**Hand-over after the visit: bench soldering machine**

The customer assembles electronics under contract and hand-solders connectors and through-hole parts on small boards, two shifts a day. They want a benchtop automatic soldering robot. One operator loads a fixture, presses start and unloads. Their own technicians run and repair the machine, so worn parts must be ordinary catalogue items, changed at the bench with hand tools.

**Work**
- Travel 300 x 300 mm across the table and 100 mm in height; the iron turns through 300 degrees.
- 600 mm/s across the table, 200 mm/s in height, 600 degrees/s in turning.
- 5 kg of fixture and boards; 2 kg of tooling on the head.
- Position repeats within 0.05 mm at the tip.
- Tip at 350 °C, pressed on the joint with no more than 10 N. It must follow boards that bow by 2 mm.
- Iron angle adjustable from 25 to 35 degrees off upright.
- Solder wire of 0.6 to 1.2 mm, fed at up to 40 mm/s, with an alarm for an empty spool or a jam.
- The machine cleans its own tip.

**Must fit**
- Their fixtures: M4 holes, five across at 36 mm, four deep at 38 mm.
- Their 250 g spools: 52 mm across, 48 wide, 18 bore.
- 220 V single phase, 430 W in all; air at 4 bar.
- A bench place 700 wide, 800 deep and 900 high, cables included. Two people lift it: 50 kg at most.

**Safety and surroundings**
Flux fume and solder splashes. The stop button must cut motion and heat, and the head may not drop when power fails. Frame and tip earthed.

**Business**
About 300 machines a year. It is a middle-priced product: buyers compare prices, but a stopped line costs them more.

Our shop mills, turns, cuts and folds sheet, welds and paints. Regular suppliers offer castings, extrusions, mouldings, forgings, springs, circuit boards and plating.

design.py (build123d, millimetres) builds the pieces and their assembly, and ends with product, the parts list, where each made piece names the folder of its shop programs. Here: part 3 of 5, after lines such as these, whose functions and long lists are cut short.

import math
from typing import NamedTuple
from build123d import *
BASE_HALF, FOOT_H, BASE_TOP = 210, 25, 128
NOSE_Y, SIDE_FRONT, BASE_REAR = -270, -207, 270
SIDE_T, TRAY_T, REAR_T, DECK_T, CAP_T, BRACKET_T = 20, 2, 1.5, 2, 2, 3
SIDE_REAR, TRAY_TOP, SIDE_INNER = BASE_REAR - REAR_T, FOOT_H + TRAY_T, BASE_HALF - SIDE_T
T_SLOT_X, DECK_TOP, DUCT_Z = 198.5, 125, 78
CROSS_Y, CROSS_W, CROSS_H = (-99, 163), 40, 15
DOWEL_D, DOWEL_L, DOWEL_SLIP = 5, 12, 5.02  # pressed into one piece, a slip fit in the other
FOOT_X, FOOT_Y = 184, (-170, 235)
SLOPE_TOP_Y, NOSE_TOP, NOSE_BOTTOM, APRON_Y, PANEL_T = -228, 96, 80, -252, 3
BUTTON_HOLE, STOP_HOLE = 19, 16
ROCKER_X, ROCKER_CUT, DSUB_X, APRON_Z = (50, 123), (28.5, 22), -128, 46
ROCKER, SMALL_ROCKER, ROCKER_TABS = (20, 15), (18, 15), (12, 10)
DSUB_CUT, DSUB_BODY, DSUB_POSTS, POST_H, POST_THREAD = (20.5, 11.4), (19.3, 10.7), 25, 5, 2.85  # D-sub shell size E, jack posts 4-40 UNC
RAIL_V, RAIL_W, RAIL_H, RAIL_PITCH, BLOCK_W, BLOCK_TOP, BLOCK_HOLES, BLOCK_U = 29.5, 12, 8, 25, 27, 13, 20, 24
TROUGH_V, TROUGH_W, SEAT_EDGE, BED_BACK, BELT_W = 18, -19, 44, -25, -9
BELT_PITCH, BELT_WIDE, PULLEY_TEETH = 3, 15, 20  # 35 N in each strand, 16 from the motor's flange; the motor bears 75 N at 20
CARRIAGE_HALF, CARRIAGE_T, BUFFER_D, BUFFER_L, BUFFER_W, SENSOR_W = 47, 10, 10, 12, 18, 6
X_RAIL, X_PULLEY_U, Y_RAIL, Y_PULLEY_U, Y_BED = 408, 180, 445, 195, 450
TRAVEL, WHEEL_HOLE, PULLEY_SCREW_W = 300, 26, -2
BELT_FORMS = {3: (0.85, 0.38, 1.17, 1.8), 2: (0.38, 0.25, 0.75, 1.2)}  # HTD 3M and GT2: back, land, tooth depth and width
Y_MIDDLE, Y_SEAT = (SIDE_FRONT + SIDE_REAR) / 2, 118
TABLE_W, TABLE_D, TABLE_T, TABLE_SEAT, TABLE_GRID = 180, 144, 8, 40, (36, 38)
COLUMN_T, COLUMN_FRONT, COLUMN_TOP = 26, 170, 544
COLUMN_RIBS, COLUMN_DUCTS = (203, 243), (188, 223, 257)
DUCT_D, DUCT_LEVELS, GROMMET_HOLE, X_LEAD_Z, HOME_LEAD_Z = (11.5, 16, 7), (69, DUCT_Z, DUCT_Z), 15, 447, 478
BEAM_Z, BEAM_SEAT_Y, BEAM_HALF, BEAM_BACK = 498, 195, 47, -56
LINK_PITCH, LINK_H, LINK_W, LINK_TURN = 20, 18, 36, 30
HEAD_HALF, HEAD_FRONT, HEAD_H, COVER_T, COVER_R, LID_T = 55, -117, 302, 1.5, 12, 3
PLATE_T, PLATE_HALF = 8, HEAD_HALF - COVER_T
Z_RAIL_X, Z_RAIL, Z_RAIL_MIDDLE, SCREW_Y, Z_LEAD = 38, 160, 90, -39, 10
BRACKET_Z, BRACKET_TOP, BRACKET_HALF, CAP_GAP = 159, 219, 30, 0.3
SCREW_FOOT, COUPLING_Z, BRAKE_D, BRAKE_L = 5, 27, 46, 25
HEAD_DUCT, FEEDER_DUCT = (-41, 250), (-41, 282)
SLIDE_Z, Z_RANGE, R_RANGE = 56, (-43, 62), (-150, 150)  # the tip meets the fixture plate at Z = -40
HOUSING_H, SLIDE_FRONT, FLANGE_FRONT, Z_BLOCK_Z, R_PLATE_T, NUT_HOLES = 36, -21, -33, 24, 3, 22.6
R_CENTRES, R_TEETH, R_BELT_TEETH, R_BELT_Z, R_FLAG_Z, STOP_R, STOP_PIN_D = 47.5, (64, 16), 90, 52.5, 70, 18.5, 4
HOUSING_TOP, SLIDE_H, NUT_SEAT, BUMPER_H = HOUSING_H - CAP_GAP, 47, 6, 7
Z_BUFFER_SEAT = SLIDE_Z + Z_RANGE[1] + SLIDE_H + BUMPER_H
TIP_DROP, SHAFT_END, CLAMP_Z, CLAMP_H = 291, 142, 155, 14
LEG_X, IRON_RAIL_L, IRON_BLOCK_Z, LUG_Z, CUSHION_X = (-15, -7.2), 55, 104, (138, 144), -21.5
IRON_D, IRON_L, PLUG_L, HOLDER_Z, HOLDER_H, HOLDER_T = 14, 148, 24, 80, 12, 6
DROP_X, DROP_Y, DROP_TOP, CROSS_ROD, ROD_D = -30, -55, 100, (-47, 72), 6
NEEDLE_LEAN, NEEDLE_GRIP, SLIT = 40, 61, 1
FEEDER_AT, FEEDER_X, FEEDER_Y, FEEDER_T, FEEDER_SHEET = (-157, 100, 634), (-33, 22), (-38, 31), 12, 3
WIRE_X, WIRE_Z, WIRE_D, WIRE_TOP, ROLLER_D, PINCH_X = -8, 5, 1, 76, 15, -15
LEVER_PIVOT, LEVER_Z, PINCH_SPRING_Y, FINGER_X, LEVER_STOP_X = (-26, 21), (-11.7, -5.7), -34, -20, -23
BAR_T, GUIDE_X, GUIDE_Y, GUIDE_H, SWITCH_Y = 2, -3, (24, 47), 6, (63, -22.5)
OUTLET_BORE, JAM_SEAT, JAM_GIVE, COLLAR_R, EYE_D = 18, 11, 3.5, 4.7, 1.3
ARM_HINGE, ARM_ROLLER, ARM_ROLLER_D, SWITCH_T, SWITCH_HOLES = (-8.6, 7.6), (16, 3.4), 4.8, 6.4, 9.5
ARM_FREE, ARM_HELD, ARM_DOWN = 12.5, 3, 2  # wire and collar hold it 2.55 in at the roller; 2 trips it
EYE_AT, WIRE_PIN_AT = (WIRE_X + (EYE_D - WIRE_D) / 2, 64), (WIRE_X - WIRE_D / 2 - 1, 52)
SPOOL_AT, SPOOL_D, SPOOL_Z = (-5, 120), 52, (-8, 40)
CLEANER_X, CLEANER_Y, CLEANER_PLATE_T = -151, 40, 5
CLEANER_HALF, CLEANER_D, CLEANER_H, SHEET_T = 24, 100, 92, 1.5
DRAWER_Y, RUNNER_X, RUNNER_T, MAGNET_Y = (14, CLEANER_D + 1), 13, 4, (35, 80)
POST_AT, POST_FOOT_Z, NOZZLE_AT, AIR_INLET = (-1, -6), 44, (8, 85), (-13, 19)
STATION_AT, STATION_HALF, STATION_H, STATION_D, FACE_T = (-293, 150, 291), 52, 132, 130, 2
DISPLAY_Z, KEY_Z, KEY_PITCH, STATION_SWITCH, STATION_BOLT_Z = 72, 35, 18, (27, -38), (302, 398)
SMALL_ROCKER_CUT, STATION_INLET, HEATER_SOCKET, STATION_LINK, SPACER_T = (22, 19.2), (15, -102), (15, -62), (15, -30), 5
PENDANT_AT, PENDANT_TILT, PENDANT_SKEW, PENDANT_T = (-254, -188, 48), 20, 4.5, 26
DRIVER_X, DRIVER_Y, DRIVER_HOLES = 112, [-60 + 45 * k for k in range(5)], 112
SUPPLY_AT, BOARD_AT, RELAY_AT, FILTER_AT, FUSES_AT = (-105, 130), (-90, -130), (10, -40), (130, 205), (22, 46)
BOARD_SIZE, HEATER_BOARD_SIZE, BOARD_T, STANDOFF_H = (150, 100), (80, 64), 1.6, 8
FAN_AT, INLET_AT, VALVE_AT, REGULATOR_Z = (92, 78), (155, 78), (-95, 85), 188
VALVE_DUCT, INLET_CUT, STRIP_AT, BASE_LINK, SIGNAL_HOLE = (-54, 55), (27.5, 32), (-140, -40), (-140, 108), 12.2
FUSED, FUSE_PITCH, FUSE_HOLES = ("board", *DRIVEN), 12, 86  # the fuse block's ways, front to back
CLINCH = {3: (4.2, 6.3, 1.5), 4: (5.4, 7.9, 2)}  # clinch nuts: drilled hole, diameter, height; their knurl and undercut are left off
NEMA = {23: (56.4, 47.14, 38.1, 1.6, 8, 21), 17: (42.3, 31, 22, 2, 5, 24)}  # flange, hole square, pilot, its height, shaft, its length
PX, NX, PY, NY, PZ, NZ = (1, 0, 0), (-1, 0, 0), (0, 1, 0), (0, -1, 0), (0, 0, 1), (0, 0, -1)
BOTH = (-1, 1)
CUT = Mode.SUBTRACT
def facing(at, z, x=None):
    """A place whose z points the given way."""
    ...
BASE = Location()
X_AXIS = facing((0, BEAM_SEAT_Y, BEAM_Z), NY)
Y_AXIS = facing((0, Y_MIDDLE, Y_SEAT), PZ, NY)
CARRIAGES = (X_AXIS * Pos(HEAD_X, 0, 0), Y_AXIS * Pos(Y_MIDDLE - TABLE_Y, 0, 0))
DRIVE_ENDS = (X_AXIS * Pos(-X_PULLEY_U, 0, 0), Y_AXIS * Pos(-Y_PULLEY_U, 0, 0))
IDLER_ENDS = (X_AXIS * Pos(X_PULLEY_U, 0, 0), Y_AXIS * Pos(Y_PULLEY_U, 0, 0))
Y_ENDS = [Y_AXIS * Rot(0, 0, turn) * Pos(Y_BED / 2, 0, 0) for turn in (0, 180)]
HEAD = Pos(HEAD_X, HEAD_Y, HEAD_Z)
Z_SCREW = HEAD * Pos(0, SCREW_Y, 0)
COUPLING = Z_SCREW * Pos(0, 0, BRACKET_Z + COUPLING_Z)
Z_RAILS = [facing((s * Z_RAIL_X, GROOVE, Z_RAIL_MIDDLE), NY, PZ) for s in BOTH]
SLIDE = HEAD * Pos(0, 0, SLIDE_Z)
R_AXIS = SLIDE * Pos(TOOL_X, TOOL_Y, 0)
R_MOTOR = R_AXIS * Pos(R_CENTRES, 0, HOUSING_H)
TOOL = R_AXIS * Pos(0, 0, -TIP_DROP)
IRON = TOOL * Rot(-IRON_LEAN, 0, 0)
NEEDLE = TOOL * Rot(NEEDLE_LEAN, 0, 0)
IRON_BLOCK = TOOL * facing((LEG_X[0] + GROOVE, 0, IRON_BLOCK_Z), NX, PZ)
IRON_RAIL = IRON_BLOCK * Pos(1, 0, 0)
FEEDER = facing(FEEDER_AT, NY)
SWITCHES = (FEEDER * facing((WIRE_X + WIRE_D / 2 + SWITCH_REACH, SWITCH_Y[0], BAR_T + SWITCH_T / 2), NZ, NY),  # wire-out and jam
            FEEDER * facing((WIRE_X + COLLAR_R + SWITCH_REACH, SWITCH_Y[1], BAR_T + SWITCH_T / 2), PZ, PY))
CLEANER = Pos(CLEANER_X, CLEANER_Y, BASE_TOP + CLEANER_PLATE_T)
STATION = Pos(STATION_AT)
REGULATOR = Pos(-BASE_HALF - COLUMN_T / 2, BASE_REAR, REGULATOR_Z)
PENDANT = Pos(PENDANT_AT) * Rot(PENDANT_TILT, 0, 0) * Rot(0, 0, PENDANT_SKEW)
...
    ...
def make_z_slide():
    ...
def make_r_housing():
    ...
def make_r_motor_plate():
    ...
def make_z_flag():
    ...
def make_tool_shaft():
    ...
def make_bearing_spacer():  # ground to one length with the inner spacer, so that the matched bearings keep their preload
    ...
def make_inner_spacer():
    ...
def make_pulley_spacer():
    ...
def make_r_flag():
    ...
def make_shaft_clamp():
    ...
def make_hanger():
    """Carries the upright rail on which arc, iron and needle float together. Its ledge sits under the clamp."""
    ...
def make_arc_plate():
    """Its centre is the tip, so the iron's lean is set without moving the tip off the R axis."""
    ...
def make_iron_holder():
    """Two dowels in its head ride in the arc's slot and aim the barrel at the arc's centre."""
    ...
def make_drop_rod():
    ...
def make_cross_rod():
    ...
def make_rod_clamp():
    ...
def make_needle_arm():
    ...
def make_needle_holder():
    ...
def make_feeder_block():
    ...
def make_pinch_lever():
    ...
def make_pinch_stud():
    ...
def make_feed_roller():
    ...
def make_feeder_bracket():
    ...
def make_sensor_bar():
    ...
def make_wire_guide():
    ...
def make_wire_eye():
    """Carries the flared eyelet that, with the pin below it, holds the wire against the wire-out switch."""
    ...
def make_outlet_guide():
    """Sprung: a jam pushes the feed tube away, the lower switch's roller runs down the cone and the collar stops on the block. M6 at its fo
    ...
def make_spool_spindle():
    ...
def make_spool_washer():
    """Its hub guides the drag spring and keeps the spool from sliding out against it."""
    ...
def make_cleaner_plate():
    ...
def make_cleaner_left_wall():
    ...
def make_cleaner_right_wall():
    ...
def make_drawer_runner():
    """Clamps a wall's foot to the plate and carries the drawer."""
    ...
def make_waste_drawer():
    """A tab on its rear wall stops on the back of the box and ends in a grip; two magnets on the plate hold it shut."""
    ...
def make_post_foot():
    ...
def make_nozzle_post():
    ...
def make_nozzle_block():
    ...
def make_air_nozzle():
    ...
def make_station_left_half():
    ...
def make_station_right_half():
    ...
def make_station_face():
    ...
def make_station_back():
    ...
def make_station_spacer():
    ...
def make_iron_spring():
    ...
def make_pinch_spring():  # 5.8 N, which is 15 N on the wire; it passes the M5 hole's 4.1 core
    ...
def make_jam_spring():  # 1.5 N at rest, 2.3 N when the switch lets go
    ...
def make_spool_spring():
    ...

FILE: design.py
# ---------------------------------------------------------------- bought parts, to their catalogue sizes


def make_screw(piece):
    kind, _, size = piece.split()
    m, length = map(int, size[1:].split("x"))
    r, tip = m / 2, 0.12 * m
    if kind == "Cap":  # ISO 4762
        rim, top, key = {2: 3.8, 3: 5.5, 4: 7, 5: 8.5, 6: 10, 8: 13}[m] / 2, m, {2: 1.5, 3: 2.5, 4: 3, 5: 4, 6: 5, 8: 6}[m]
        head = [(r, 0), (rim, 0), (rim, 0.9 * m), (rim - 0.1 * m, top)]
    elif kind == "Button":  # ISO 7380
        top, key = 0.55 * m, m / 2 + 0.5
        head = [(r, 0), (0.95 * m, 0), (0.95 * m, 0.08 * m), (0.78 * m, 0.33 * m), (0.45 * m, top)]
    elif kind == "Flat":  # ISO 10642
        top, key = 0, m / 2 + 0.5
        head = [(r, -0.62 * m), (1.12 * m, 0)]
    else:  # ISO 4026
        top, key, head = 0, m / 2, [(r, 0)]
    with BuildPart() as screw:
        revolve(outline([(0, -length), (r - tip, -length), (r, tip - length), *head, (0, top)], Plane.XZ), Axis.Z)
        extrude(hexagon(key, top), amount=-0.45 * m, mode=CUT)
    return screw.part


def make_ring(inner, outer, length):
    return turned(oblong(inner / 2, outer / 2, 0, length))


def make_dowel(d, length):  # ISO 2338
    return turned([(0, 0), (0.4 * d, 0), (d / 2, 0.1 * d), (d / 2, length - 0.1 * d), (0.4 * d, length), (0, length)])


def make_nut(d, across, high):
    with BuildPart() as nut:
        extrude(hexagon(across, 0), amount=high)
        Hole(d / 2)
    return nut.part


def make_motor(size, length):
    side, holes, pilot, high, d, _ = NEMA[size]
    with BuildPart() as motor:
        block(side / 2, side / 2, (-length, 0))
        chamfer(motor.edges().filter_by(Axis.Z), 4)
        boss((0, 0, 0), PZ, pilot, high)
        block((side / 2, side / 2 + 4), 7, (2 - length, 8 - length))  # keyed socket
        bore((0, 0, high), NZ, d + 0.2, length + high - 2)
        bore((0, 0, -8), NZ, side / 2 + 0.4, length - 16)
        for x, y, _ in square(holes):
            bore((x, y, 0), NZ, *((5.1, 5) if size == 23 else (3, 4.5)))
            if size == 23:
                block((x * 0.79, x * 1.3), (y * 0.79, y * 1.3), (-length, -5), CUT)
    return motor.part


def make_brake_motor():
    """Springs apply its brake whenever the coil is dead."""
    with BuildPart() as motor:
        add(make_motor(23, 56))
        boss((0, 0, -56), NZ, BRAKE_D, BRAKE_L)
    return motor.part


def make_rotor(size, length):
    side, _, _, _, d, shaft = NEMA[size]
    with BuildPart() as rotor:
        boss((0, 0, 2.2 - length), PZ, d, length + shaft - 2.2)
        chamfer(rotor.edges().sort_by(Axis.Z)[-1], 0.4)
        boss((0, 0, -8.1), NZ, side / 2, length - 16.2)
        block(d, (d / 2 - 0.5, d), (5, shaft), CUT)
    return rotor.part


def rail_section(wide, high, play=0):
    w = wide / 2 + play
    return outline(mirrored([(w, 0), (w, 0.45 * high), (w - 1, 0.58 * high), (w - 1, 0.68 * high), (w, 0.8 * high), (w, high + play)]), Plane.YZ)


def make_rail(length):
    with BuildPart() as rail:
        extrude(rail_section(RAIL_W, RAIL_H), amount=length / 2, both=True)
        with Locations(*[(u, 0, RAIL_H) for u in rail_holes(length)]):
            CounterBoreHole(1.75, 3, 4.5)
    return rail.part


def make_guide_block():
    long, gap = 45.4, 3
    with BuildPart() as guide:
        block(long / 2 - 5.5, BLOCK_W / 2, (gap, BLOCK_TOP))
        block(long / 2, BLOCK_W / 2 - 0.4, (gap, BLOCK_TOP - 0.5))  # end caps and wipers
        extrude(rail_section(RAIL_W, RAIL_H, 0.05), amount=long, both=True, mode=CUT)
        for at in square(BLOCK_HOLES, BLOCK_TOP):
            bore(at, NZ, 3, 4)
    return guide.part


def make_pulley(teeth, pitch, face, rim, d, screw, hub=0, hub_length=0):
    """Flanged; the belt's middle is at z = 0, the hub below it and its screw along y. Without a hub it has two screws among its teeth."""
    land, deep, wide = BELT_FORMS[pitch][1:]
    r, half = teeth * pitch / (2 * math.pi) - land, face / 2 + 1
    with BuildPart() as pulley:
        with BuildSketch():
            Circle(r)
            with PolarLocations(r, teeth):
                Rectangle(2 * deep + 0.1, wide + 0.1, mode=CUT)
        extrude(amount=face / 2, both=True)
        for s in BOTH:
            boss((0, 0, s * face / 2), (0, 0, s), rim, 1)
        if hub:
            boss((0, 0, -half), NZ, hub, hub_length)
            bore((0, 0, -half - hub_length / 2), PY, screw, hub)
        else:
            for out in (PY, PX):
                bore((0, 0, PULLEY_SCREW_W), out, screw, rim)
        Hole(d / 2)
    return pulley.part


def make_belt(pitch, wide, teeth, centres, pulleys):
    """Endless, round a pulley at the origin and a second one along x."""
    back, land, deep, tooth = BELT_FORMS[pitch]
    r1, r2 = [n * pitch / (2 * math.pi) for n in pulleys]
    a = math.asin((r1 - r2) / centres)
    run, wrap = centres * math.cos(a), r2 * (math.pi - 2 * a)
    step = (2 * run + wrap + r1 * (math.pi + 2 * a)) / teeth

    def on_belt(s, h):
        if s < run:
            return (r1 + h) * math.sin(a) + s * math.cos(a), (r1 + h) * math.cos(a) - s * math.sin(a)
        if s < run + wrap:
            t = math.pi / 2 - a - (s - run) / r2
            return centres + (r2 + h) * math.cos(t), (r2 + h) * math.sin(t)
        s -= run + wrap
        if s < run:
            return centres + (r2 + h) * math.sin(a) - s * math.cos(a), -(r2 + h) * math.cos(a) - s * math.sin(a)
        t = a - math.pi / 2 - (s - run) / r1
        return (r1 + h) * math.cos(t), (r1 + h) * math.sin(t)

    form = ((-tooth / 2, -land), (-tooth / 4, -land - deep), (tooth / 4, -land - deep), (tooth / 2, -land))
    inside = Wire.make_polygon([on_belt((k + 1) * step + u, h) for k in range(teeth) for u, h in form])
    (x1, y1), (x2, y2) = on_belt(0, back), on_belt(run, back)
    with BuildPart() as belt:
        with BuildLine() as outside:
            Line((x1, y1), (x2, y2))
            ThreePointArc((x2, y2), (centres + r2 + back, 0), (x2, -y2))
            Line((x2, -y2), (x1, -y1))
            ThreePointArc((x1, -y1), (-r1 - back, 0), (x1, y1))
        extrude(Pos(0, 0, -wide / 2) * Face(outside.wire(), [inside]), amount=wide, dir=PZ)
    return belt.part


def make_ball_screw():
    """Held at its top alone; at this length its free end whirls far above the motor's speed."""
    z, end = BRACKET_Z, BRACKET_Z + COUPLING_Z + 11
    return turned([(0, SCREW_FOOT), (5, SCREW_FOOT), (6, SCREW_FOOT + 1), (6, z), (5, z), (5, z + 26), (4, z + 26), (4, end - 0.5), (3.5, end), (0, end)])


def make_ball_nut():
    with BuildPart() as nut:
        boss((0, 0, 0), PZ, 40, 10)
        block(20, 15, (0, 10), Mode.INTERSECT)
        boss((0, 0, 0), NZ, 24, 30)
        Hole(6)
        with Locations(*square(NUT_HOLES)):
            Hole(2.25)
    return nut.part


def make_coupling():
    with BuildPart() as coupling:
        revolve(outline([(4, 0), (12.5, 0), (12.5, 11), (9, 11), (9, 19), (12.5, 19), (12.5, 30), (4, 30)], Plane.XZ), Axis.Z)
        for hub in ((0, 11), (19, 30)):
            block((0, 13), SLIT / 2, hub, CUT)
        clear(COUPLING_SCREWS, COUPLING, sink=9)
        tap(COUPLING_SCREWS, COUPLING, through=12)
    return coupling.part


def make_home_sensor():
    with BuildPart() as sensor:
        block(13, 3.5, (0, 3))
        block(6.7, 3, (3, 11))
        block(3, 3, (3, 11), CUT)
        with GridLocations(20, 1, 2, 1):
            Hole(1.6)
    return sensor.part


def make_chain_link(end=False):
    """Outer cheeks with eyes at the origin, inner cheeks with pins one pitch on."""
    r, y, p = LINK_H / 2, LINK_W / 2, LINK_PITCH
    with BuildPart() as link:
        for s in BOTH:
            boss((0, s * y, 0), (0, -s, 0), LINK_H, 2)
            block((0, p - r - 0.2), (s * y, s * (y - 2)), r)
            block((r + 0.2, p - r - 0.2), (s * (y - 2), s * (y - 2.2)), r)
            boss((p, s * (y - 2.2), 0), (0, -s, 0), LINK_H, 2)
            block((r + 0.2, p), (s * (y - 2.2), s * (y - 4.2)), r)
            boss((p, s * y, 0), (0, -s, 0), 5.9, 2.2)
            bore((0, s * y, 0), (0, -s, 0), 6, 2)
        for s in [-1] if end else BOTH:
            block((6, 16.5), y - 4.2, (s * r, s * (r - 1.5)))
        if end:
            clear(CHAIN_SCREWS.part(0), LINKS[0])
    return link.part


def make_button():
    with BuildPart() as button:
        revolve(outline([(0, -30), (8, -30), (8, -18), (9.5, -18), (9.5, 0), (10.5, 0), (10.5, 0.8), (9, 2), (7.4, 2), (7.4, 0), (0, 0)], Plane.XZ), Axis.Z)
    return button.part


def make_button_cap():
    return turned([(0, 0), (7.3, 0), (7.3, 2, 0.6), (0, 2)])


def make_stop_body():
    return turned([(0, -36), (7.5, -36), (7.5, -14), (8, -14), (8, 0), (17, 0), (17, 1.5), (11, 2), (10, 9), (0, 9)])


def make_stop_head():
    return turned([(0, 9), (8, 9), (8, 12), (14.5, 13), (14.5, 21, 3), (0, 23)])

def snap_in(cut, bezel, deep, panel, high=2):
    """A housing that is pushed through a cut-out until two barbs spring out behind the panel."""
    x = cut[0] / 2 - 0.1
    with BuildPart() as housing:
        extrude(outline(oblong(-bezel[0] / 2, bezel[0] / 2, -bezel[1] / 2, bezel[1] / 2, 1)), amount=high)
        extrude(outline(oblong(-x, x, 0.1 - cut[1] / 2, cut[1] / 2 - 0.1, 1.6)), amount=-deep)
        for s in BOTH:
            extrude(outline([(s * x, -panel), (s * (x + 0.6), -panel), (s * x, -panel - 4)], Plane.XZ), amount=3, both=True)
    return housing.part


def make_rocker_frame(cut, bezel, panel, rocker):
    with BuildPart() as frame:
        add(snap_in(cut, bezel, 18, panel))
        add(rocker, mode=CUT)
        for x, y, _ in square(ROCKER_TABS[0], deep=ROCKER_TABS[1]):
            block((x - 0.4, x + 0.4), (y - 2.4, y + 2.4), (-26, -18))
    return frame.part


def make_rocker(long, wide):
    with BuildPart() as rocker:
        extrude(outline([(-long / 2, -3), (long / 2, -3), (long / 2, 2), (long / 2 - 1, 7), (0, 4), (-long / 2, 3)], Plane.XZ), amount=wide / 2, both=True)
        boss((0, -wide / 2 - 1, -1), PY, 2, wide + 2)  # trunnions
    return rocker.part


def make_inlet(panel):
    with BuildPart() as inlet:
        add(snap_in(INLET_CUT, (31, 36), 20, panel, 3))
        extrude(outline(mirrored([(12, -3), (12, 8), (7, 13)]), Plane.XY.offset(3)), amount=-17, mode=CUT)
        for x, y in ((-7, 3), (7, 3), (0, 7)):
            block((x - 1, x + 1), (y - 2, y + 2), (-28, 0))
    return inlet.part


def make_dsub_socket():
    with BuildPart() as socket:
        extrude(outline(oblong(-15.4, 15.4, -6.25, 6.25, 1)), amount=1)
        extrude(outline(mirrored([(7.2, -3.9, 2), (8.4, 3.9, 2)])), amount=7)
        extrude(outline(oblong(-DSUB_BODY[0] / 2, DSUB_BODY[0] / 2, -DSUB_BODY[1] / 2, DSUB_BODY[1] / 2, 2)), amount=-8)
        with GridLocations(DSUB_POSTS, 1, 2, 1):
            Hole(1.55)
    return socket.part


def make_jack_post():
    with BuildPart() as post:
        extrude(hexagon(4.75, 0), amount=POST_H)
        boss((0, 0, 0), NZ, 3, 5)
        bore((0, 0, POST_H), NZ, POST_THREAD, 4)
    return post.part


def make_dsub_plug():
    with BuildPart() as plug:
        extrude(outline(mirrored([(16, 0), (16, 16, 2), (8, 21), (6, 29, 2)]), Plane.XZ), amount=7.5, both=True)
        boss((0, 0, 29), PZ, 9, 9)
        for x in (-DSUB_POSTS / 2, DSUB_POSTS / 2):  # thumb screws, whose tips go into the jack posts
            boss((x, 0, 15), PZ, 5.5, 19)
            bore((x, 0, 0), PZ, 6, 3)
            boss((x, 0, 0), PZ, POST_THREAD, 3)
        extrude(outline(mirrored([(7.2, -3.9, 2), (8.4, 3.9, 2)])), amount=4, mode=CUT)
    return plug.part


def make_supply(long, wide, holes, m):
    with BuildPart() as supply:
        block(long / 2, wide / 2, (0, 30))
        block((long / 2 - 17, long / 2), wide / 2, (8, 30), CUT)
        block((long / 2 - 15, long / 2 - 2), wide / 2 - 12, (8, 20))  # terminals
        for at in square(holes[0], deep=holes[1]):
            bore(at, PZ, m, 5)
        extrude(slots(Plane.XY.offset(30), [(8 * k - 55, 0) for k in range(12)], wide - 30, 3, 90), amount=-1, mode=CUT)
    return supply.part


def make_driver():
    with BuildPart() as driver:
        block(59, 17, (0, 4))
        block(49, (-9, 17), (4, 66))
        for k in range(9):
            block((12 * k - 49, 12 * k - 47), (-17, -9), (4, 66))  # fins
        for s in BOTH:
            block((s * 6, s * 42), (0, 12), (66, 75))  # plug-in terminals
        with GridLocations(DRIVER_HOLES, 1, 2, 1):
            Hole(2.25)
    return driver.part


def make_flanged_case(long, wide, high, holes):
    """The drive relay and the mains filter."""
    with BuildPart() as case:
        block(holes / 2 + 5, 7, (0, 3))
        block(long / 2, wide / 2, (0, high))
        for x, y, _ in square(long - 16, deep=14):
            block((x - 3.15, x + 3.15), (y - 0.4, y + 0.4), (high, high + 8))
        with GridLocations(holes, 1, 2, 1):
            Hole(2.25)
    return case.part


def make_harness_terminal():
    with BuildPart() as terminal:
        block(33, 7, (0, 3))
        block(22, 10, (0, 20))
        with Locations((0, 0, 20)), GridLocations(3.5, 12, 12, 2):
            Hole(1.2, 3)
        with GridLocations(56, 1, 2, 1):
            Hole(2.25)
    return terminal.part


def make_fuse_block():
    """Blade fuses under a lid, each with a tab on both sides; the five drivers' feed tabs are bridged."""
    with BuildPart() as fuses:
        block(7, FUSE_HOLES / 2 + 5, (0, 3))
        block(16, len(FUSED) * FUSE_PITCH / 2 + 1, (0, 14))
        block(8, len(FUSED) * FUSE_PITCH / 2, (14, 30))
        with Locations((0, 0, 18)), GridLocations(26, FUSE_PITCH, 2, len(FUSED)):
            Box(0.8, 6.3, 8)
        with GridLocations(1, FUSE_HOLES, 1, 2):
            Hole(2.25)
    return fuses.part


def make_circular_connector(d):
    """Socket and plug, mated."""
    r = d / 2
    return turned([(0, -12), (r, -12), (r, 0), (r + 1.5, 0), (r + 1.5, 10), (r - 0.5, 10), (r - 1, 24), (0, 24)])


def make_earth_lug():
    with BuildPart() as lug:
        boss((0, 0, 0), PZ, 9, 1)
        block((0, 16), 2.5, (0, 1))
        block((9, 16), 2.5, (1, 4))
        Hole(2.15)
    return lug.part


def make_fan():
    with BuildPart() as fan:
        extrude(outline(oblong(-30, 30, -30, 30, 4)), amount=-25)
        Hole(28.5)
        boss((0, 0, 0), NZ, 26, 23)
        with PolarLocations(0, 4, 45):
            block((10, 29), 1.5, (-3, 0))
        with Locations((0, 0, -14)), PolarLocations(19.5, 7):
            Box(15, 1, 17, rotation=(35, 0, 0))
        with Locations(*square(50)):
            Hole(1.8)
    return fan.part


def make_valve():
    with BuildPart() as valve:
        block(24, (0, 18), 13.5)
        block((24, 58), (0, 20), 11)  # coil
        for s in BOTH:
            boss((0, 9, s * 13.5), (0, 0, s), 11, 14)
            bore((s * 14, 0, 0), PY, 3.3, 18)
        bore((0, 9, -28), PZ, 4, 56)
    return valve.part


def make_regulator():
    with BuildPart() as regulator:
        block(12.5, (0, 28), 12)
        block(11, (0, 3), (12, 66))
        boss((0, 16, 12), PZ, 20, 28)
        boss((0, 16, -12), NZ, 22, 48)
        boss((0, 16, -60), NZ, 8, 10)
        bore((-12.5, 16, 0), PX, 4, 25)
        clear(REGULATOR_SCREWS, REGULATOR)
    return regulator.part


def make_fitting():  # M5, 4 mm tube
    return turned([(1, -4), (2.5, -4), (2.5, 0), (4.5, 0), (4.5, 13), (3.5, 13), (3.5, 16), (2, 16), (2, 2), (1, 2)])


def make_release_collar():
    return turned([(2, -3), (2.6, -3), (3, -2), (2.6, -2), (2.6, 0), (4.75, 0), (4.75, 2), (2, 2)])


def collar_seat(at, out):
    collar = make_release_collar()
    with Locations(facing(at, out)):
        add(collar, mode=CUT)


def make_outlet_fitting():  # M6, 4 mm tube
    with BuildPart() as fitting:
        revolve(outline([(3, 0), (4.8, 0), (4.8, -13), (2, -13), (2, -6), (3, -6)], Plane.XZ), Axis.Z)
        collar_seat((0, 0, -13), NZ)
    return fitting.part


def make_elbow():  # M5, 4 mm tube
    with BuildPart() as elbow:
        boss((0, 0, -4), PZ, 5, 4)
        boss((0, 0, 0), PZ, 9, 14)
        boss((0, 0, 9), NY, 8.6, 14)
        bore((0, 0, -4), PZ, 2.5, 14)
        bore((0, -14, 9), PY, 4, 14)
        collar_seat((0, -14, 9), NY)
    return elbow.part


def make_bulkhead():
    with BuildPart() as union:
        extrude(hexagon(12, 0), amount=4)
        boss((0, 0, -12), PZ, 10, 22)
        Hole(2)
        collar_seat((0, 0, 10), PZ)
    return union.part


def make_bumper():
    return turned([(0, -7), (4.5, -7, 1), (5.5, 0), (0, 0)])


def make_clinch_nut(m):
    hole, d, high = CLINCH[m]
    return turned([(m / 2, -0.9), (hole / 2, -0.9), (hole / 2, 0), (d / 2, 0), (d / 2, high), (m / 2, high)])


def make_weld_stud():  # ISO 13918 PT, M4 x 6
    return turned([(0, 0), (2.75, 0), (2.75, 1), (2, 1), (2, 5.6), (1.6, 6), (0, 6)])


def make_snap_bush(hole, wall):
    r = hole / 2
    return turned([(r - 1, -1.5), (r + 1.5, -1.5), (r + 1.5, 0), (r, 0), (r, wall), (r + 0.4, wall), (r - 0.3, wall + 1.5), (r - 1, wall + 1.5)])


def make_grommet(hole, wall):
    r = hole / 2
    return turned([(r - 2, -1.5), (r + 1, -1.5), (r + 1, 0), (r, 0), (r, wall), (r + 2, wall), (r + 2, wall + 1.5), (r - 2, wall + 1.5)])


def make_handpiece():
    """The cartridge plugs into its nose, the cable into its top."""
    return turned([(0, 70), (2.75, 70), (2.75, 36), (4.25, 36), (4.25, 49), (5, 49), (5, 57), (IRON_D / 2, 57), (IRON_D / 2, IRON_L), (6, IRON_L), (6, IRON_L + 6), (0, IRON_L + 6)])


def make_iron_plug():
    return turned([(0, 6), (6, 6), (6, 0), (7, 0), (7, 9), (4.5, 13), (3.5, PLUG_L), (0, PLUG_L)])


def make_tip():
    """Cartridge: heater and thermocouple are potted in the copper, and its stem carries their contacts and the earth."""
    return turned([(0, 0), (0.6, 0), (1.2, 5), (3.5, 11), (3.5, 18), (4.25, 18), (4.25, 36), (2.75, 36), (2.75, 69), (0, 69)])


def make_tip_sleeve():
    return turned([(3.6, 17), (4.5, 17), (5.25, 18), (5.25, 44), (7, 46), (7, 56), (5, 56), (5, 47), (4.5, 47), (4.5, 18), (3.6, 18)])  # M10 x 1


def make_eyelet():
    """Polished trumpet that turns the wire in from either end of the spool."""
    return turned([(EYE_D / 2, -3.5), (2, -3.5), (2, 3.5), (2.9, 3.5), (2.9, 5.5, 0.3), (EYE_D / 2, 5.5, 1.9)])


def make_e_clip():
    with BuildPart() as clip:
        add(make_ring(3.2, 7, 0.6))
        block((0, 4), 1.3, (0, 0.6), CUT)
    return clip.part


def make_switch_arm():
    """Hinged at the origin; the switch's plunger lifts it."""
    reach, rise = ARM_ROLLER
    with BuildPart() as arm:
        Cylinder(0.6, 3.6)
        block((0, reach), 0.15, 1.8)
        for s in BOTH:
            block((reach - 1, reach + 1), (-0.15, rise + 0.75), (s * 1.5, s * 1.8))
        boss((reach, rise, -1.5), PZ, ARM_ROLLER_D, 3)
    return arm.part


def make_microswitch():
    with BuildPart() as switch:
        block(9.9, (-2.9, 7.3), SWITCH_T / 2)
        bore((*ARM_HINGE, -1.9), PZ, 1.3, 3.8)
        for x in (-8, 0.8, 8):
            block((x - 0.25, x + 0.25), (-6.5, -2.9), 1.2)
        with GridLocations(SWITCH_HOLES, 1, 2, 1):
            Hole(1.15)
    return switch.part


def make_spool():
    r, (low, high) = SPOOL_D / 2, SPOOL_Z
    with BuildPart() as spool:
        revolve(outline([(9, low), (r, low), (r, low + 2), (17.5, low + 2), (17.5, high - 2), (r, high - 2), (r, high), (16, high), (16, low + 3), (10.5, low + 3), (10.5, high), (9, high)], Plane.XZ), Axis.Z)
        with PolarLocations(0, 4, 20):
            block((10, 16.5), 0.7, (low + 3, high))
    return spool.part


def make_cable_clip():
    with BuildPart() as clip:
        block((-8, 4), 4, (0, 1))
        boss((-8, -4, 3.6), PY, 7, 8)
        bore((-8, -4, 3.6), PY, 5, 8)
        bore((0, 0, 0), PZ, 3.3, 1)
    return clip.part


def make_slot_nut():
    with BuildPart() as nut:
        block(3.8, 6, (-3.2, 0))
        Hole(2)
    return nut.part


def make_pendant_shell():
    with BuildPart() as shell:
        extrude(outline(mirrored([(31, 0, 3.5), (35, 95, 60), (49, 122, 30), (54, 214, 10), (0, 224, 200)])), amount=-PENDANT_T)
        fillet(shell.edges().filter_by(Plane.XY), 3)
        block(30, (144, 201), (-1, 0), CUT)
        extrude(outline(mirrored([(7.2, -3.9, 2), (8.4, 3.9, 2)]), Plane(facing((0, 0, -12), NY))), amount=4)
        for x in (-DSUB_POSTS / 2, DSUB_POSTS / 2):  # jack posts
            boss((x, 0, -12), NY, 5, 3)
            bore((x, -3, -12), PY, POST_THREAD, 4)
    return shell.part


def make_pendant_screen():
    with BuildPart() as screen:
        block(30, (144, 201), (-1, -0.3))
    return screen.part


def make_pendant_loop():
    with BuildPart() as loop:
        extrude(outline(mirrored([(29, 210), (29, 241, 7)]), Plane.XY.offset(-10), [oblong(-19, 19, 215, 232, 3)]), amount=6)
        add(make_pendant_shell(), mode=CUT)
    return loop.part


def make_pendant_key(wide, high, r):
    with BuildPart() as key:
        extrude(outline(oblong(-wide / 2, wide / 2, -high / 2, high / 2, r)), amount=1.2)
    return key.part


# ---------------------------------------------------------------- assembly

if __name__ == "__main__":
    def at(places, piece):
        return [piece.moved(place) for place in places]

    plain_buttons = [*SLOPE[:4], SLOPE[5]]
    rockers = [facing((x, APRON_Y, APRON_Z), NY) for x in ROCKER_X]
    dsub = facing((DSUB_X, APRON_Y, APRON_Z), NY)
    plugs = [dsub * Pos(0, 0, 3), PENDANT * facing((0, 0, -12), NY)]
    big_motors = [DRIVE_ENDS[0] * Pos(0, 0, BED_BACK), DRIVE_ENDS[1] * Pos(0, 0, BED_BACK), Z_SCREW * facing((0, 0, BRACKET_TOP), NZ, NX)]
    feed_motor = FEEDER * Pos(0, 0, -FEEDER_T - FEEDER_SHEET)
    idler_bearings = [end * Pos(0, 0, BELT_W + z) for end in IDLER_ENDS for z in (-9.5, 4.5)]
    stop_faces = [X_AXIS * facing((s * BASE_HALF, 0, BUFFER_W), (-s, 0, 0)) for s in BOTH] + [end * facing((0, 0, BUFFER_W), NX) for end in Y_ENDS]
    guide_blocks = [c * Pos(p) for c in CARRIAGES for p in square(2 * BLOCK_U, deep=2 * RAIL_V)] + [HEAD * rail * Pos(SLIDE_Z + Z_BLOCK_Z - Z_RAIL_MIDDLE, 0, 0) for rail in Z_RAILS] + [IRON_BLOCK]
    screw_bearings = [Z_SCREW * Pos(0, 0, BRACKET_Z + z) for z in (0, 8)]
    shaft_bearings = [R_AXIS * Pos(0, 0, z) for z in (3, HOUSING_H - 8)]
    column_tops = [Pos(s * (BASE_HALF + COLUMN_T / 2), COLUMN_FRONT, COLUMN_TOP) for s in BOTH]
    outlet = FEEDER * facing((WIRE_X, FEEDER_Y[0], WIRE_Z), PY)
    spool = FEEDER * Pos(*SPOOL_AT)
    pinch = FEEDER * Pos(PINCH_X, 0, 0)
    pinch_spring = PINCH_SCREW.places[0] * facing((0, 0, -PINCH_SCREW.length), NZ)
    iron_spring = TOOL * Pos(CUSHION_X, 0, LUG_Z[1])
    switch_arms = [switch * Pos(*ARM_HINGE) * Rot(0, 0, ARM_HELD) for switch in SWITCHES]
    dowels = {"Cross member-1": [CROSS_DOWELS[0][0], CROSS_DOWELS[1][0], BED_DOWELS[0]], "Cross member-2": [CROSS_DOWELS[0][1], CROSS_DOWELS[1][1], BED_DOWELS[1]],
              "Left column-1": COLUMN_DOWELS[0] + BEAM_DOWELS[0], "Right column-1": COLUMN_DOWELS[1] + BEAM_DOWELS[1], "Head plate-1": BRACKET_DOWELS, "Iron holder-1": LEAN_DOWELS}
    dowels = [(seat, place) for seat, places in dowels.items() for place in places]
    nozzle = CLEANER * Pos(NOZZLE_AT[0], POST_AT[1], NOZZLE_AT[1])
    elbow = nozzle * facing((0, -6, 0), NY)
    union = CLEANER * facing((AIR_INLET[0], 0, AIR_INLET[1]), NY)
    station_switch = STATION * facing((STATION_SWITCH[0], 0, STATION_SWITCH[1]), NY, PZ)
    heater_socket = STATION * facing((HEATER_SOCKET[0], STATION_D, HEATER_SOCKET[1]), PY)
    head_socket = HEAD * facing((HEAD_DUCT[0], PLATE_T, HEAD_DUCT[1]), PY)
    signal_sockets = [facing((BASE_LINK[0], BASE_REAR, BASE_LINK[1]), PY), STATION * facing((STATION_LINK[0], STATION_D, STATION_LINK[1]), PY), HEAD * facing((FEEDER_DUCT[0], PLATE_T, FEEDER_DUCT[1]), PY)]
    key_x, jog_y, number_y = (-21, -7, 7, 21), (81, 96, 111), (32, 43.5, 55, 66.5)

    assembly = Compound(children=[
        BASE * make_left_side(),  # Left side-1
        BASE * make_right_side(),  # Right side-1
        *at([Pos(0, y, Y_SEAT + BED_BACK) for y in CROSS_Y], make_cross_member()),  # Cross member
        *at([place * Pos(0, 0, -DOWEL_L / 2) for _, place in dowels], make_dowel(DOWEL_D, DOWEL_L)),  # Dowel
        BASE * make_front_panel(),  # Front panel-1
        *at([Pos(x, 0, 0) for x in (-BASE_HALF, BASE_HALF - CAP_T)], make_panel_cap()),  # Panel cap
        *at(PANEL_CORNERS, make_corner_bracket()),  # Corner bracket
        *at([Pos(0, Y_MIDDLE, DECK_TOP) * Rot(0, 0, turn) for turn in (180, 0)], make_deck()),  # Deck
        Pos(0, 0, FOOT_H) * make_tray(),  # Tray-1
        Pos(0, BASE_REAR, 0) * make_rear_panel(),  # Rear panel-1
        *at([Pos(s * FOOT_X, y, 0) for s in BOTH for y in FOOT_Y], turned([(0, 0), (15, 0, 2), (18, FOOT_H), (4, FOOT_H), (4, FOOT_H + 12), (0, FOOT_H + 12)])),  # Foot
        *at(plain_buttons, make_button()),  # Button
        *at(SLOPE[:4], make_button_cap()),  # Button cap
        SLOPE[5] * make_button_cap(),  # Start lens-1
        *at([place * Pos(0, 0, -PANEL_T - 3) for place in plain_buttons], make_nut(BUTTON_HOLE, 22, 3)),  # Button nut
        SLOPE[4] * make_stop_body(),  # Stop button-1
        SLOPE[4] * make_stop_head(),  # Stop mushroom-1
        SLOPE[4] * Pos(0, 0, -PANEL_T - 4) * make_nut(STOP_HOLE, 19, 4),  # Stop nut-1
        *at(rockers, make_rocker_frame(ROCKER_CUT, (31, 25), PANEL_T, make_rocker(*ROCKER))),  # Rocker switch
        rockers[0] * make_rocker(*ROCKER),  # Feed rocker-1
        rockers[1] * make_rocker(*ROCKER),  # Power rocker-1
        dsub * make_dsub_socket(),  # Pendant socket-1
        *at([dsub * Pos(s * DSUB_POSTS / 2, 0, 1) for s in BOTH], make_jack_post()),  # Jack post
        *at(plugs, make_dsub_plug()),  # Pendant plug
        Pos(*SUPPLY_AT, TRAY_TOP) * Rot(0, 0, -90) * make_supply(215, 115, (150, 50), 4),  # Power supply-1
        *at([Pos(DRIVER_X, y, TRAY_TOP) for y in DRIVER_Y], make_driver()),  # Stepper driver
        Pos(*RELAY_AT, TRAY_TOP) * Rot(0, 0, 90) * make_flanged_case(48, 33, 36, 60),  # Drive relay-1
        Pos(*FILTER_AT, TRAY_TOP) * make_flanged_case(52, 44, 28, 66),  # Mains filter-1
        Pos(*STRIP_AT, TRAY_TOP) * make_harness_terminal(),  # Harness terminal-1
        Pos(*FUSES_AT, TRAY_TOP) * make_fuse_block(),  # Fuse block-1
        *at([*EARTH_LUGS.values(), *[stud * Pos(0, 0, 1) for stud in EARTH_STUDS]], make_earth_lug()),  # Earth lug
        *at([Pos(*BOARD_AT, FOOT_H) * Pos(hole) for hole in BOARD_HOLES] + [HEATER_BOARD * Pos(*hole, -STANDOFF_H) for hole in HEATER_BOARD_HOLES], make_ring(3, 4.2, STANDOFF_H)),  # Standoff
        Pos(*BOARD_AT, FOOT_H + STANDOFF_H) * make_motion_board(),  # Motion board-1
        facing((INLET_AT[0], BASE_REAR, INLET_AT[1]), PY, NX) * make_inlet(REAR_T),  # Mains inlet-1
        facing((FAN_AT[0], SIDE_REAR, FAN_AT[1]), PY) * make_fan(),  # Fan-1
        *at(behind(0, FAN_SCREWS), make_nut(3, 5.5, 2.4)),  # Fan nut
        facing((VALVE_DUCT[0], SIDE_REAR, VALVE_DUCT[1]), PY) * make_grommet(10, REAR_T),  # Small grommet-1
        Pos(VALVE_AT[0], BASE_REAR, VALVE_AT[1]) * make_valve(),  # Air valve-1
        REGULATOR * make_regulator(),  # Air regulator-1

        Pos(-BASE_HALF, COLUMN_FRONT, 0) * make_left_column(),  # Left column-1
        Pos(BASE_HALF, COLUMN_FRONT, 0) * make_right_column(),  # Right column-1
        *at(column_tops, make_column_cap()),  # Column cap
        *at([top * Pos(0, COLUMN_DUCTS[1] - COLUMN_FRONT, 0) for top in column_tops], make_grommet(GROMMET_HOLE, CAP_T)),  # Grommet
        facing((-SIDE_INNER, COLUMN_DUCTS[1], DUCT_Z), NX) * make_snap_bush(DUCT_D[1], 4),  # Harness grommet-1
        facing((-SIDE_INNER, COLUMN_DUCTS[0], DUCT_LEVELS[0]), NX) * make_snap_bush(DUCT_D[0], 4),  # Sensor grommet-1
        facing((-BASE_HALF, COLUMN_DUCTS[2], X_LEAD_Z), NX) * make_snap_bush(DUCT_D[2], 4),  # Motor grommet-1
        X_AXIS * make_x_beam(),  # X beam-1
        facing((0, COLUMN_FRONT, BEAM_Z), NY) * make_x_cover(),  # X cover-1
        *at([X_AXIS * Pos(0, s * RAIL_V, 0) for s in BOTH], make_rail(X_RAIL)),  # X rail
        CARRIAGES[0] * make_x_carriage(),  # X carriage-1
        DRIVE_ENDS[0] * Pos(0, 0, BELT_W) * make_belt(BELT_PITCH, BELT_WIDE, 260, 2 * X_PULLEY_U, [PULLEY_TEETH] * 2),  # X belt-1
        Y_AXIS * make_y_bed(),  # Y bed-1
        Y_AXIS * make_y_cover(),  # Y cover-1
        *at([Y_AXIS * Pos(0, s * RAIL_V, 0) for s in BOTH], make_rail(Y_RAIL)),  # Y rail
        *at(Y_ENDS, make_y_end_block()),  # Y end block
        *at(Y_ENDS, make_y_end_plate()),  # Y end plate
        CARRIAGES[1] * make_y_saddle(),  # Y saddle-1
        CARRIAGES[1] * Pos(0, 0, TABLE_SEAT) * make_fixture_plate(),  # Fixture plate-1
        DRIVE_ENDS[1] * Pos(0, 0, BELT_W) * make_belt(BELT_PITCH, BELT_WIDE, 280, 2 * Y_PULLEY_U, [PULLEY_TEETH] * 2),  # Y belt-1
        *at(guide_blocks, make_guide_block()),  # Guide block
        *at([big_motors[0] * Rot(0, 0, -90), big_motors[1]], make_motor(23, 56)),  # Motor 57
        *at(big_motors[:2], make_rotor(23, 56)),  # Rotor 57
        *at([end * Pos(0, 0, BELT_W) for end in DRIVE_ENDS], make_pulley(PULLEY_TEETH, BELT_PITCH, 16.4, 23, 8, 3)),  # Drive pulley
        *at(IDLER_ENDS, make_tensioner()),  # Tensioner
        *at(IDLER_ENDS, make_jack_block()),  # Jack block
        *at([end * Pos(0, 0, BELT_W) for end in IDLER_ENDS], make_idler_pin()),  # Idler pin
        *at([end * Pos(0, 0, BELT_W) for end in IDLER_ENDS], make_idler()),  # Idler
        *at(idler_bearings, make_ring(5, 6.9, 5)),  # Idler bearing inner
        *at(idler_bearings, make_ring(7.1, 11, 5)),  # Idler bearing outer
        *at(CARRIAGES, make_belt_jaw()),  # Belt jaw
        *at(CARRIAGES, make_jaw_plate()),  # Jaw plate
        *at(FLAG_PLACES, make_home_flag()),  # Home flag
        *at(SENSORS, make_home_sensor()),  # Home sensor
        *at([face * Pos(s * RAIL_V, 0, 0) for face in stop_faces for s in BOTH], turned([(0, -6), (1.5, -6), (1.5, 0), (BUFFER_D / 2, 0), (BUFFER_D / 2, BUFFER_L, 0.5), (0, BUFFER_L)])),  # Buffer
        *at(CHAIN_ENDS, make_chain_link(end=True)),  # Chain end
        *at(LINKS[1:-1], make_chain_link()),  # Chain link

        HEAD * make_head_plate(),  # Head plate-1
        *at(HEAD_DOWELS, make_dowel(4, 12)),  # Head dowel
        HEAD * make_head_floor(),  # Head floor-1
        HEAD * make_head_cover(),  # Head cover-1
        HEAD * Pos(0, 0, HEAD_H) * make_head_lid(),  # Head lid-1
        *at([place * Pos(0, 0, -1) for place in CLIP_SCREWS.places], make_cable_clip()),  # Cable clip
        HEAD * Pos(0, PLATE_T, SHELF_Z) * make_chain_shelf(),  # Chain shelf-1
        *at([HEAD * rail for rail in Z_RAILS], make_rail(Z_RAIL)),  # Z rail
        Z_SCREW * Pos(0, 0, BRACKET_Z) * make_z_bracket(),  # Z bracket-1
        Z_SCREW * Pos(0, 0, BRACKET_Z) * make_bearing_cap(),  # Bearing cap-1
        Z_SCREW * make_ball_screw(),  # Ball screw-1
        SLIDE * facing((0, SCREW_Y, NUT_SEAT), NZ) * make_ball_nut(),  # Ball nut-1
        *at(screw_bearings, make_ring(10, 17, 8)),  # Thrust bearing inner
        *at(screw_bearings, make_ring(17.2, 26, 8)),  # Thrust bearing outer
        Z_SCREW * Pos(0, 0, BRACKET_Z + 16) * make_nut(10, 14, 8),  # Bearing locknut-1
        COUPLING * make_coupling(),  # Coupling-1
        big_motors[2] * make_brake_motor(),  # Brake motor-1
        big_motors[2] * make_rotor(23, 56),  # Brake rotor-1
        SLIDE * make_z_slide(),  # Z slide-1
        *at([HEAD * Pos(s * 12, SLIDE_FRONT + 4.5, Z_BUFFER_SEAT) for s in BOTH], make_bumper()),  # Z buffer
        SLIDE * make_r_housing(),  # R housing-1
        SLIDE * Pos(0, 0, HOUSING_TOP) * make_z_flag(),  # Z flag-1
        R_AXIS * Pos(0, 0, HOUSING_H) * make_r_motor_plate(),  # R motor plate-1
        *at([R_MOTOR * Rot(0, 0, 90), feed_motor], make_motor(17, 40)),  # Motor 42
        *at([R_MOTOR, feed_motor], make_rotor(17, 40)),  # Rotor 42
        R_AXIS * Pos(R_CENTRES, 0, R_BELT_Z) * make_pulley(R_TEETH[1], 2, 7, 13, 5, 3, hub=13, hub_length=7),  # R motor pulley-1
        R_AXIS * facing((0, 0, R_BELT_Z), NZ, NX) * make_pulley(R_TEETH[0], 2, 7, 45, 12, 4, hub=24, hub_length=13),  # R shaft pulley-1
        R_AXIS * Pos(0, 0, R_BELT_Z) * make_belt(2, 6, R_BELT_TEETH, R_CENTRES, R_TEETH),  # R belt-1
        R_AXIS * make_tool_shaft(),  # Tool shaft-1
        *at(shaft_bearings, make_ring(12, 17.1, 8)),  # Shaft bearing inner
        *at(shaft_bearings, make_ring(17.3, 28, 8)),  # Shaft bearing outer
        R_AXIS * Pos(0, 0, 11) * make_bearing_spacer(),  # Bearing spacer-1
        R_AXIS * Pos(0, 0, 11) * make_inner_spacer(),  # Inner spacer-1
        R_AXIS * Pos(0, 0, HOUSING_H) * make_pulley_spacer(),  # Pulley spacer-1
        R_AXIS * Pos(0, 0, R_FLAG_Z) * make_r_flag(),  # R flag-1
        R_AXIS * Pos(0, 0, R_FLAG_Z + SHEET_T) * make_nut(10, 16, 5),  # Shaft nut-1
        R_AXIS * facing((0, -1, -4), PY) * make_dowel(STOP_PIN_D, 20),  # Shaft cross pin-1
        R_AXIS * Pos(0, -STOP_R, -6) * make_dowel(STOP_PIN_D, 14),  # R stop pin-1

        TOOL * Pos(0, 0, CLAMP_Z) * make_shaft_clamp(),  # Shaft clamp-1
        TOOL * make_hanger(),  # Hanger-1
        TOOL * make_arc_plate(),  # Arc plate-1

        IRON_RAIL * make_rail(IRON_RAIL_L),  # Iron rail-1
        IRON * make_iron_holder(),  # Iron holder-1
        iron_spring * make_iron_spring(),  # Iron spring-1
        IRON * make_handpiece(),  # Handpiece-1
        IRON * Pos(0, 0, IRON_L) * make_iron_plug(),  # Iron plug-1
        IRON * make_tip(),  # Tip-1
        IRON * make_tip_sleeve(),  # Tip sleeve-1
        TOOL * Pos(DROP_X, DROP_Y, DROP_TOP) * make_drop_rod(),  # Drop rod-1
        TOOL * Pos(DROP_X, DROP_Y, CROSS_ROD[1]) * make_rod_clamp(),  # Rod clamp-1
        TOOL * facing((DROP_X - 6, *CROSS_ROD), PX) * make_cross_rod(),  # Cross rod-1
        NEEDLE * make_needle_arm(),  # Needle arm-1
        NEEDLE * make_needle_holder(),  # Needle holder-1
        NEEDLE * Pos(0, 0, 12) * make_ring(1.4, 2.03, 38),  # Needle-1
        NEEDLE * Pos(0, 0, 76) * make_fitting(),  # Needle fitting-1

        FEEDER * make_feeder_block(),  # Feeder block-1
        FEEDER * make_feeder_bracket(),  # Feeder bracket-1
        FEEDER * make_feed_roller(),  # Feed roller-1
        FEEDER * make_pinch_lever(),  # Pinch lever-1
        FEEDER * Pos(*LEVER_PIVOT, -FEEDER_T) * make_dowel(4, 12),  # Lever pin-1
        pinch * make_pinch_stud(),  # Pinch stud-1
        pinch * Pos(0, 0, WIRE_Z - 2.5) * make_ring(4, 6.9, 5),  # Pinch roller inner-1
        pinch * Pos(0, 0, WIRE_Z - 2.5) * make_ring(7.1, 13, 5),  # Pinch roller outer-1
        pinch * Pos(0, 0, WIRE_Z + 2.5) * make_e_clip(),  # Roller clip-1
        pinch_spring * make_pinch_spring(),  # Pinch spring-1
        FEEDER * make_sensor_bar(),  # Sensor bar-1
        *at([FEEDER * Pos(GUIDE_X, y, BAR_T) for y in GUIDE_Y], make_wire_guide()),  # Wire guide
        FEEDER * Pos(*EYE_AT) * make_wire_eye(),  # Wire eye-1
        FEEDER * facing((*EYE_AT, WIRE_Z), PY) * make_eyelet(),  # Eyelet-1
        FEEDER * Pos(*WIRE_PIN_AT) * make_dowel(2, 8),  # Wire pin-1
        *at(SWITCHES, make_microswitch()),  # Wire switch
        *at(switch_arms, make_switch_arm()),  # Switch arm
        outlet * make_outlet_guide(),  # Outlet guide-1
        outlet * Pos(0, 0, JAM_SEAT) * make_jam_spring(),  # Jam spring-1
        outlet * make_outlet_fitting(),  # Outlet fitting-1
        spool * make_spool_spindle(),  # Spool spindle-1
        spool * make_spool(),  # Spool-1
        spool * Pos(0, 0, SPOOL_Z[0] + 2) * make_ring(35, 48, SPOOL_Z[1] - SPOOL_Z[0] - 4),  # Solder coil-1
        spool * Pos(0, 0, SPOOL_Z[1]) * make_spool_washer(),  # Spool washer-1
        spool * Pos(0, 0, SPOOL_Z[1] + 3) * make_spool_spring(),  # Spool spring-1
        spool * Pos(0, 0, SPOOL_Z[1] + 13) * turned([(3, 0), (5, 0), (5, 4), (6.5, 4), (6.5, 9.5), (6, 10), (3, 10)]),  # Spool nut-1
        outlet * Pos(0, 0, -10) * turned(oblong(0, WIRE_D / 2, 0, WIRE_TOP - FEEDER_Y[0] + 10)),  # Solder wire-1

        CLEANER * make_cleaner_plate(),  # Cleaner plate-1
        *at([place * Pos(0, 0, -CLEANER_PLATE_SCREWS.grip) for place in CLEANER_PLATE_SCREWS.places], make_slot_nut()),  # Slot nut
        CLEANER * make_cleaner_left_wall(),  # Cleaner left wall-1
        CLEANER * make_cleaner_right_wall(),  # Cleaner right wall-1
        *at([CLEANER * Pos(s * RUNNER_X, 0, SHEET_T) for s in BOTH], make_drawer_runner()),  # Drawer runner
        CLEANER * Pos(0, 0, SHEET_T + RUNNER_T) * make_waste_drawer(),  # Waste drawer-1
        *at([CLEANER * Pos(0, y, 0) for y in MAGNET_Y], turned(oblong(0, 5, 0, 5))),  # Drawer magnet
        CLEANER * Pos(*POST_AT, POST_FOOT_Z) * make_post_foot(),  # Post foot-1
        CLEANER * Pos(*POST_AT, POST_FOOT_Z) * make_nozzle_post(),  # Nozzle post-1
        CLEANER * Pos(*POST_AT, NOZZLE_AT[1]) * make_nozzle_block(),  # Nozzle block-1
        nozzle * facing((0, 6, 0), PY) * make_air_nozzle(),  # Air nozzle-1
        elbow * make_elbow(),  # Air elbow-1
        union * make_bulkhead(),  # Air union-1
        union * Pos(0, 0, -SHEET_T - 3) * make_nut(10, 12, 3),  # Union nut-1
        *at([elbow * facing((0, -14, 9), NY), union * Pos(0, 0, 10), outlet * facing((0, 0, -13), NZ)], make_release_collar()),  # Release collar

        STATION * make_station_left_half(),  # Station left half-1
        STATION * make_station_right_half(),  # Station right half-1
        STATION * make_station_face(),  # Station face-1
        STATION * make_station_back(),  # Station back-1
        Pos(-COLUMN_OUTER, COLUMN_FRONT + 45, STATION_AT[2]) * make_station_spacer(),  # Station spacer-1
        *at([*STATION_NUTS, *EARTH_NUTS.values(), *TRAY_NUTS], make_clinch_nut(4)),  # Clinch nut
        *at([*LIP_NUTS[0], *LIP_NUTS[1], *VALVE_NUTS, *POST_FOOT_NUTS], make_clinch_nut(3)),  # Small clinch nut
        *at(EARTH_STUDS, make_weld_stud()),  # Earth stud
        *at([stud * Pos(0, 0, 2) for stud in EARTH_STUDS], make_nut(4, 7, 3.2)),  # Earth nut
        *at([STATION * Pos(p) for p in square(86, -STATION_H, 0, STATION_D / 2, 112)], make_bumper()),  # Station foot
        *at([*[CLEANER * Pos(38, y, -CLEANER_PLATE_T) for y in (15, 120)], *[HEAD * facing((s * 18, -18, PLATE_T), NZ) for s in BOTH]], turned([(0, -3), (4.2, -3), (5, 0), (0, 0)])),  # Rubber pad
        STATION * facing((0, 0, DISPLAY_Z), NY) * snap_in((44, 24), (48, 28), 14, FACE_T, 0.8),  # Display-1
        *at([STATION * facing((k * KEY_PITCH, 0, KEY_Z), NY) for k in (-1, 0, 1)], turned([(0, -14), (4, -14), (4, 0), (5.3, 0), (5.3, 3, 1.2), (0, 3)])),  # Station key
        *at([STATION * facing((k * KEY_PITCH, FACE_T, KEY_Z), PY) for k in (-1, 0, 1)], make_nut(8, 11, 2)),  # Key nut
        station_switch * make_rocker_frame(SMALL_ROCKER_CUT, (25, 21), FACE_T, make_rocker(*SMALL_ROCKER)),  # Station switch-1
        station_switch * make_rocker(*SMALL_ROCKER),  # Station rocker-1
        STATION * facing((STATION_INLET[0], STATION_D, STATION_INLET[1]), PY, NX) * make_inlet(FACE_T),  # Station inlet-1
        heater_socket * make_circular_connector(16),  # Heater connector-1
        head_socket * make_circular_connector(16),  # Head connector-1
        *at([heater_socket * Pos(0, 0, -FACE_T - 3), head_socket * Pos(0, 0, -PLATE_T - 3)], make_nut(16, 19, 3)),  # Connector nut
        *at(signal_sockets, make_circular_connector(12)),  # Signal connector
        *at([socket * Pos(0, 0, -wall - 3) for socket, wall in zip(signal_sockets, (REAR_T, FACE_T, PLATE_T))], make_nut(12, 15, 3)),  # Signal nut
        HEATER_SUPPLY * make_supply(159, 97, (117, 77), 3),  # Heater supply-1
        HEATER_BOARD * make_heater_board(),  # Heater board-1

        PENDANT * make_pendant_rest(),  # Pendant rest-1
        PENDANT * make_pendant_shell(),  # Pendant-1
        PENDANT * make_pendant_screen(),  # Pendant screen-1
        PENDANT * make_pendant_loop(),  # Pendant loop-1
        *at([PENDANT * Pos(k * 21.5, 127, 0) for k in (-1, 0, 1)], make_pendant_key(14, 11, 1.5)),  # Menu key
        *at([PENDANT * Pos(x, y, 0) for x in key_x[:3] for y in jog_y if (x, y) != (key_x[1], jog_y[1])], make_pendant_key(12.5, 12.5, 6)),  # Jog key
        PENDANT * Pos(key_x[1], jog_y[1], 0) * make_pendant_key(12.5, 12.5, 6),  # Speed key-1
        *at([PENDANT * Pos(x, y, 0) for x in key_x[:3] for y in number_y], make_pendant_key(11.5, 9.5, 1.5)),  # Number key
        *at([PENDANT * Pos(key_x[3], y, 0) for y in number_y + jog_y[1:]], make_pendant_key(11.5, 9.5, 1.5)),  # Function key
        PENDANT * Pos(key_x[3], jog_y[0], 0) * make_pendant_key(11.5, 12.5, 1.5),  # Halt key-1

        *at(SCREWS["Button screw M3x4"], make_screw("Button screw M3x4")),  # Button screw M3x4
        *at(SCREWS["Button screw M3x5"], make_screw("Button screw M3x5")),  # Button screw M3x5
        *at(SCREWS["Button screw M3x6"], make_screw("Button screw M3x6")),  # Button screw M3x6
        *at(SCREWS["Button screw M3x8"], make_screw("Button screw M3x8")),  # Button screw M3x8
        *at(SCREWS["Button screw M3x10"], make_screw("Button screw M3x10")),  # Button screw M3x10
        *at(SCREWS["Button screw M3x14"], make_screw("Button screw M3x14")),  # Button screw M3x14
        *at(SCREWS["Button screw M3x30"], make_screw("Button screw M3x30")),  # Button screw M3x30
        *at(SCREWS["Button screw M4x5"], make_screw("Button screw M4x5")),  # Button screw M4x5
        *at(SCREWS["Button screw M4x6"], make_screw("Button screw M4x6")),  # Button screw M4x6
        *at(SCREWS["Button screw M4x8"], make_screw("Button screw M4x8")),  # Button screw M4x8
        *at(SCREWS["Button screw M4x10"], make_screw("Button screw M4x10")),  # Button screw M4x10
        *at(SCREWS["Button screw M4x12"], make_screw("Button screw M4x12")),  # Button screw M4x12
        *at(SCREWS["Button screw M4x14"], make_screw("Button screw M4x14")),  # Button screw M4x14
        *at(SCREWS["Button screw M5x10"], make_screw("Button screw M5x10")),  # Button screw M5x10
        *at(SCREWS["Cap screw M2x10"], make_screw("Cap screw M2x10")),  # Cap screw M2x10
        *at(SCREWS["Cap screw M3x8"], make_screw("Cap screw M3x8")),  # Cap screw M3x8
        *at(SCREWS["Cap screw M3x10"], make_screw("Cap screw M3x10")),  # Cap screw M3x10
        *at(SCREWS["Cap screw M3x14"], make_screw("Cap screw M3x14")),  # Cap screw M3x14
        *at(SCREWS["Cap screw M3x16"], make_screw("Cap screw M3x16")),  # Cap screw M3x16
        *at(SCREWS["Cap screw M3x22"], make_screw("Cap screw M3x22")),  # Cap screw M3x22
        *at(SCREWS["Cap screw M4x12"], make_screw("Cap screw M4x12")),  # Cap screw M4x12
        *at(SCREWS["Cap screw M4x14"], make_screw("Cap screw M4x14")),  # Cap screw M4x14
        *at(SCREWS["Cap screw M4x16"], make_screw("Cap screw M4x16")),  # Cap screw M4x16
        *at(SCREWS["Cap screw M4x30"], make_screw("Cap screw M4x30")),  # Cap screw M4x30
        *at(SCREWS["Cap screw M5x12"], make_screw("Cap screw M5x12")),  # Cap screw M5x12
        *at(SCREWS["Cap screw M5x14"], make_screw("Cap screw M5x14")),  # Cap screw M5x14
        *at(SCREWS["Cap screw M5x16"], make_screw("Cap screw M5x16")),  # Cap screw M5x16
        *at(SCREWS["Cap screw M5x25"], make_screw("Cap screw M5x25")),  # Cap screw M5x25
        *at(SCREWS["Cap screw M5x65"], make_screw("Cap screw M5x65")),  # Cap screw M5x65
        *at(SCREWS["Cap screw M6x20"], make_screw("Cap screw M6x20")),  # Cap screw M6x20
        *at(SCREWS["Cap screw M6x30"], make_screw("Cap screw M6x30")),  # Cap screw M6x30
        *at(SCREWS["Cap screw M8x30"], make_screw("Cap screw M8x30")),  # Cap screw M8x30
        *at(SCREWS["Flat screw M3x8"], make_screw("Flat screw M3x8")),  # Flat screw M3x8
        *at(SCREWS["Flat screw M3x10"], make_screw("Flat screw M3x10")),  # Flat screw M3x10
        *at(SCREWS["Flat screw M4x10"], make_screw("Flat screw M4x10")),  # Flat screw M4x10
        *at(SCREWS["Flat screw M4x14"], make_screw("Flat screw M4x14")),  # Flat screw M4x14
        *at(SCREWS["Set screw M3x3"], make_screw("Set screw M3x3")),  # Set screw M3x3
        *at(SCREWS["Set screw M3x4"], make_screw("Set screw M3x4")),  # Set screw M3x4
        *at(SCREWS["Set screw M4x6"], make_screw("Set screw M4x6")),  # Set screw M4x6
        *at(SCREWS["Set screw M5x8"], make_screw("Set screw M5x8")),  # Set screw M5x8
        *at(SCREWS["Set screw M6x8"], make_screw("Set screw M6x8")),  # Set screw M6x8
    ])
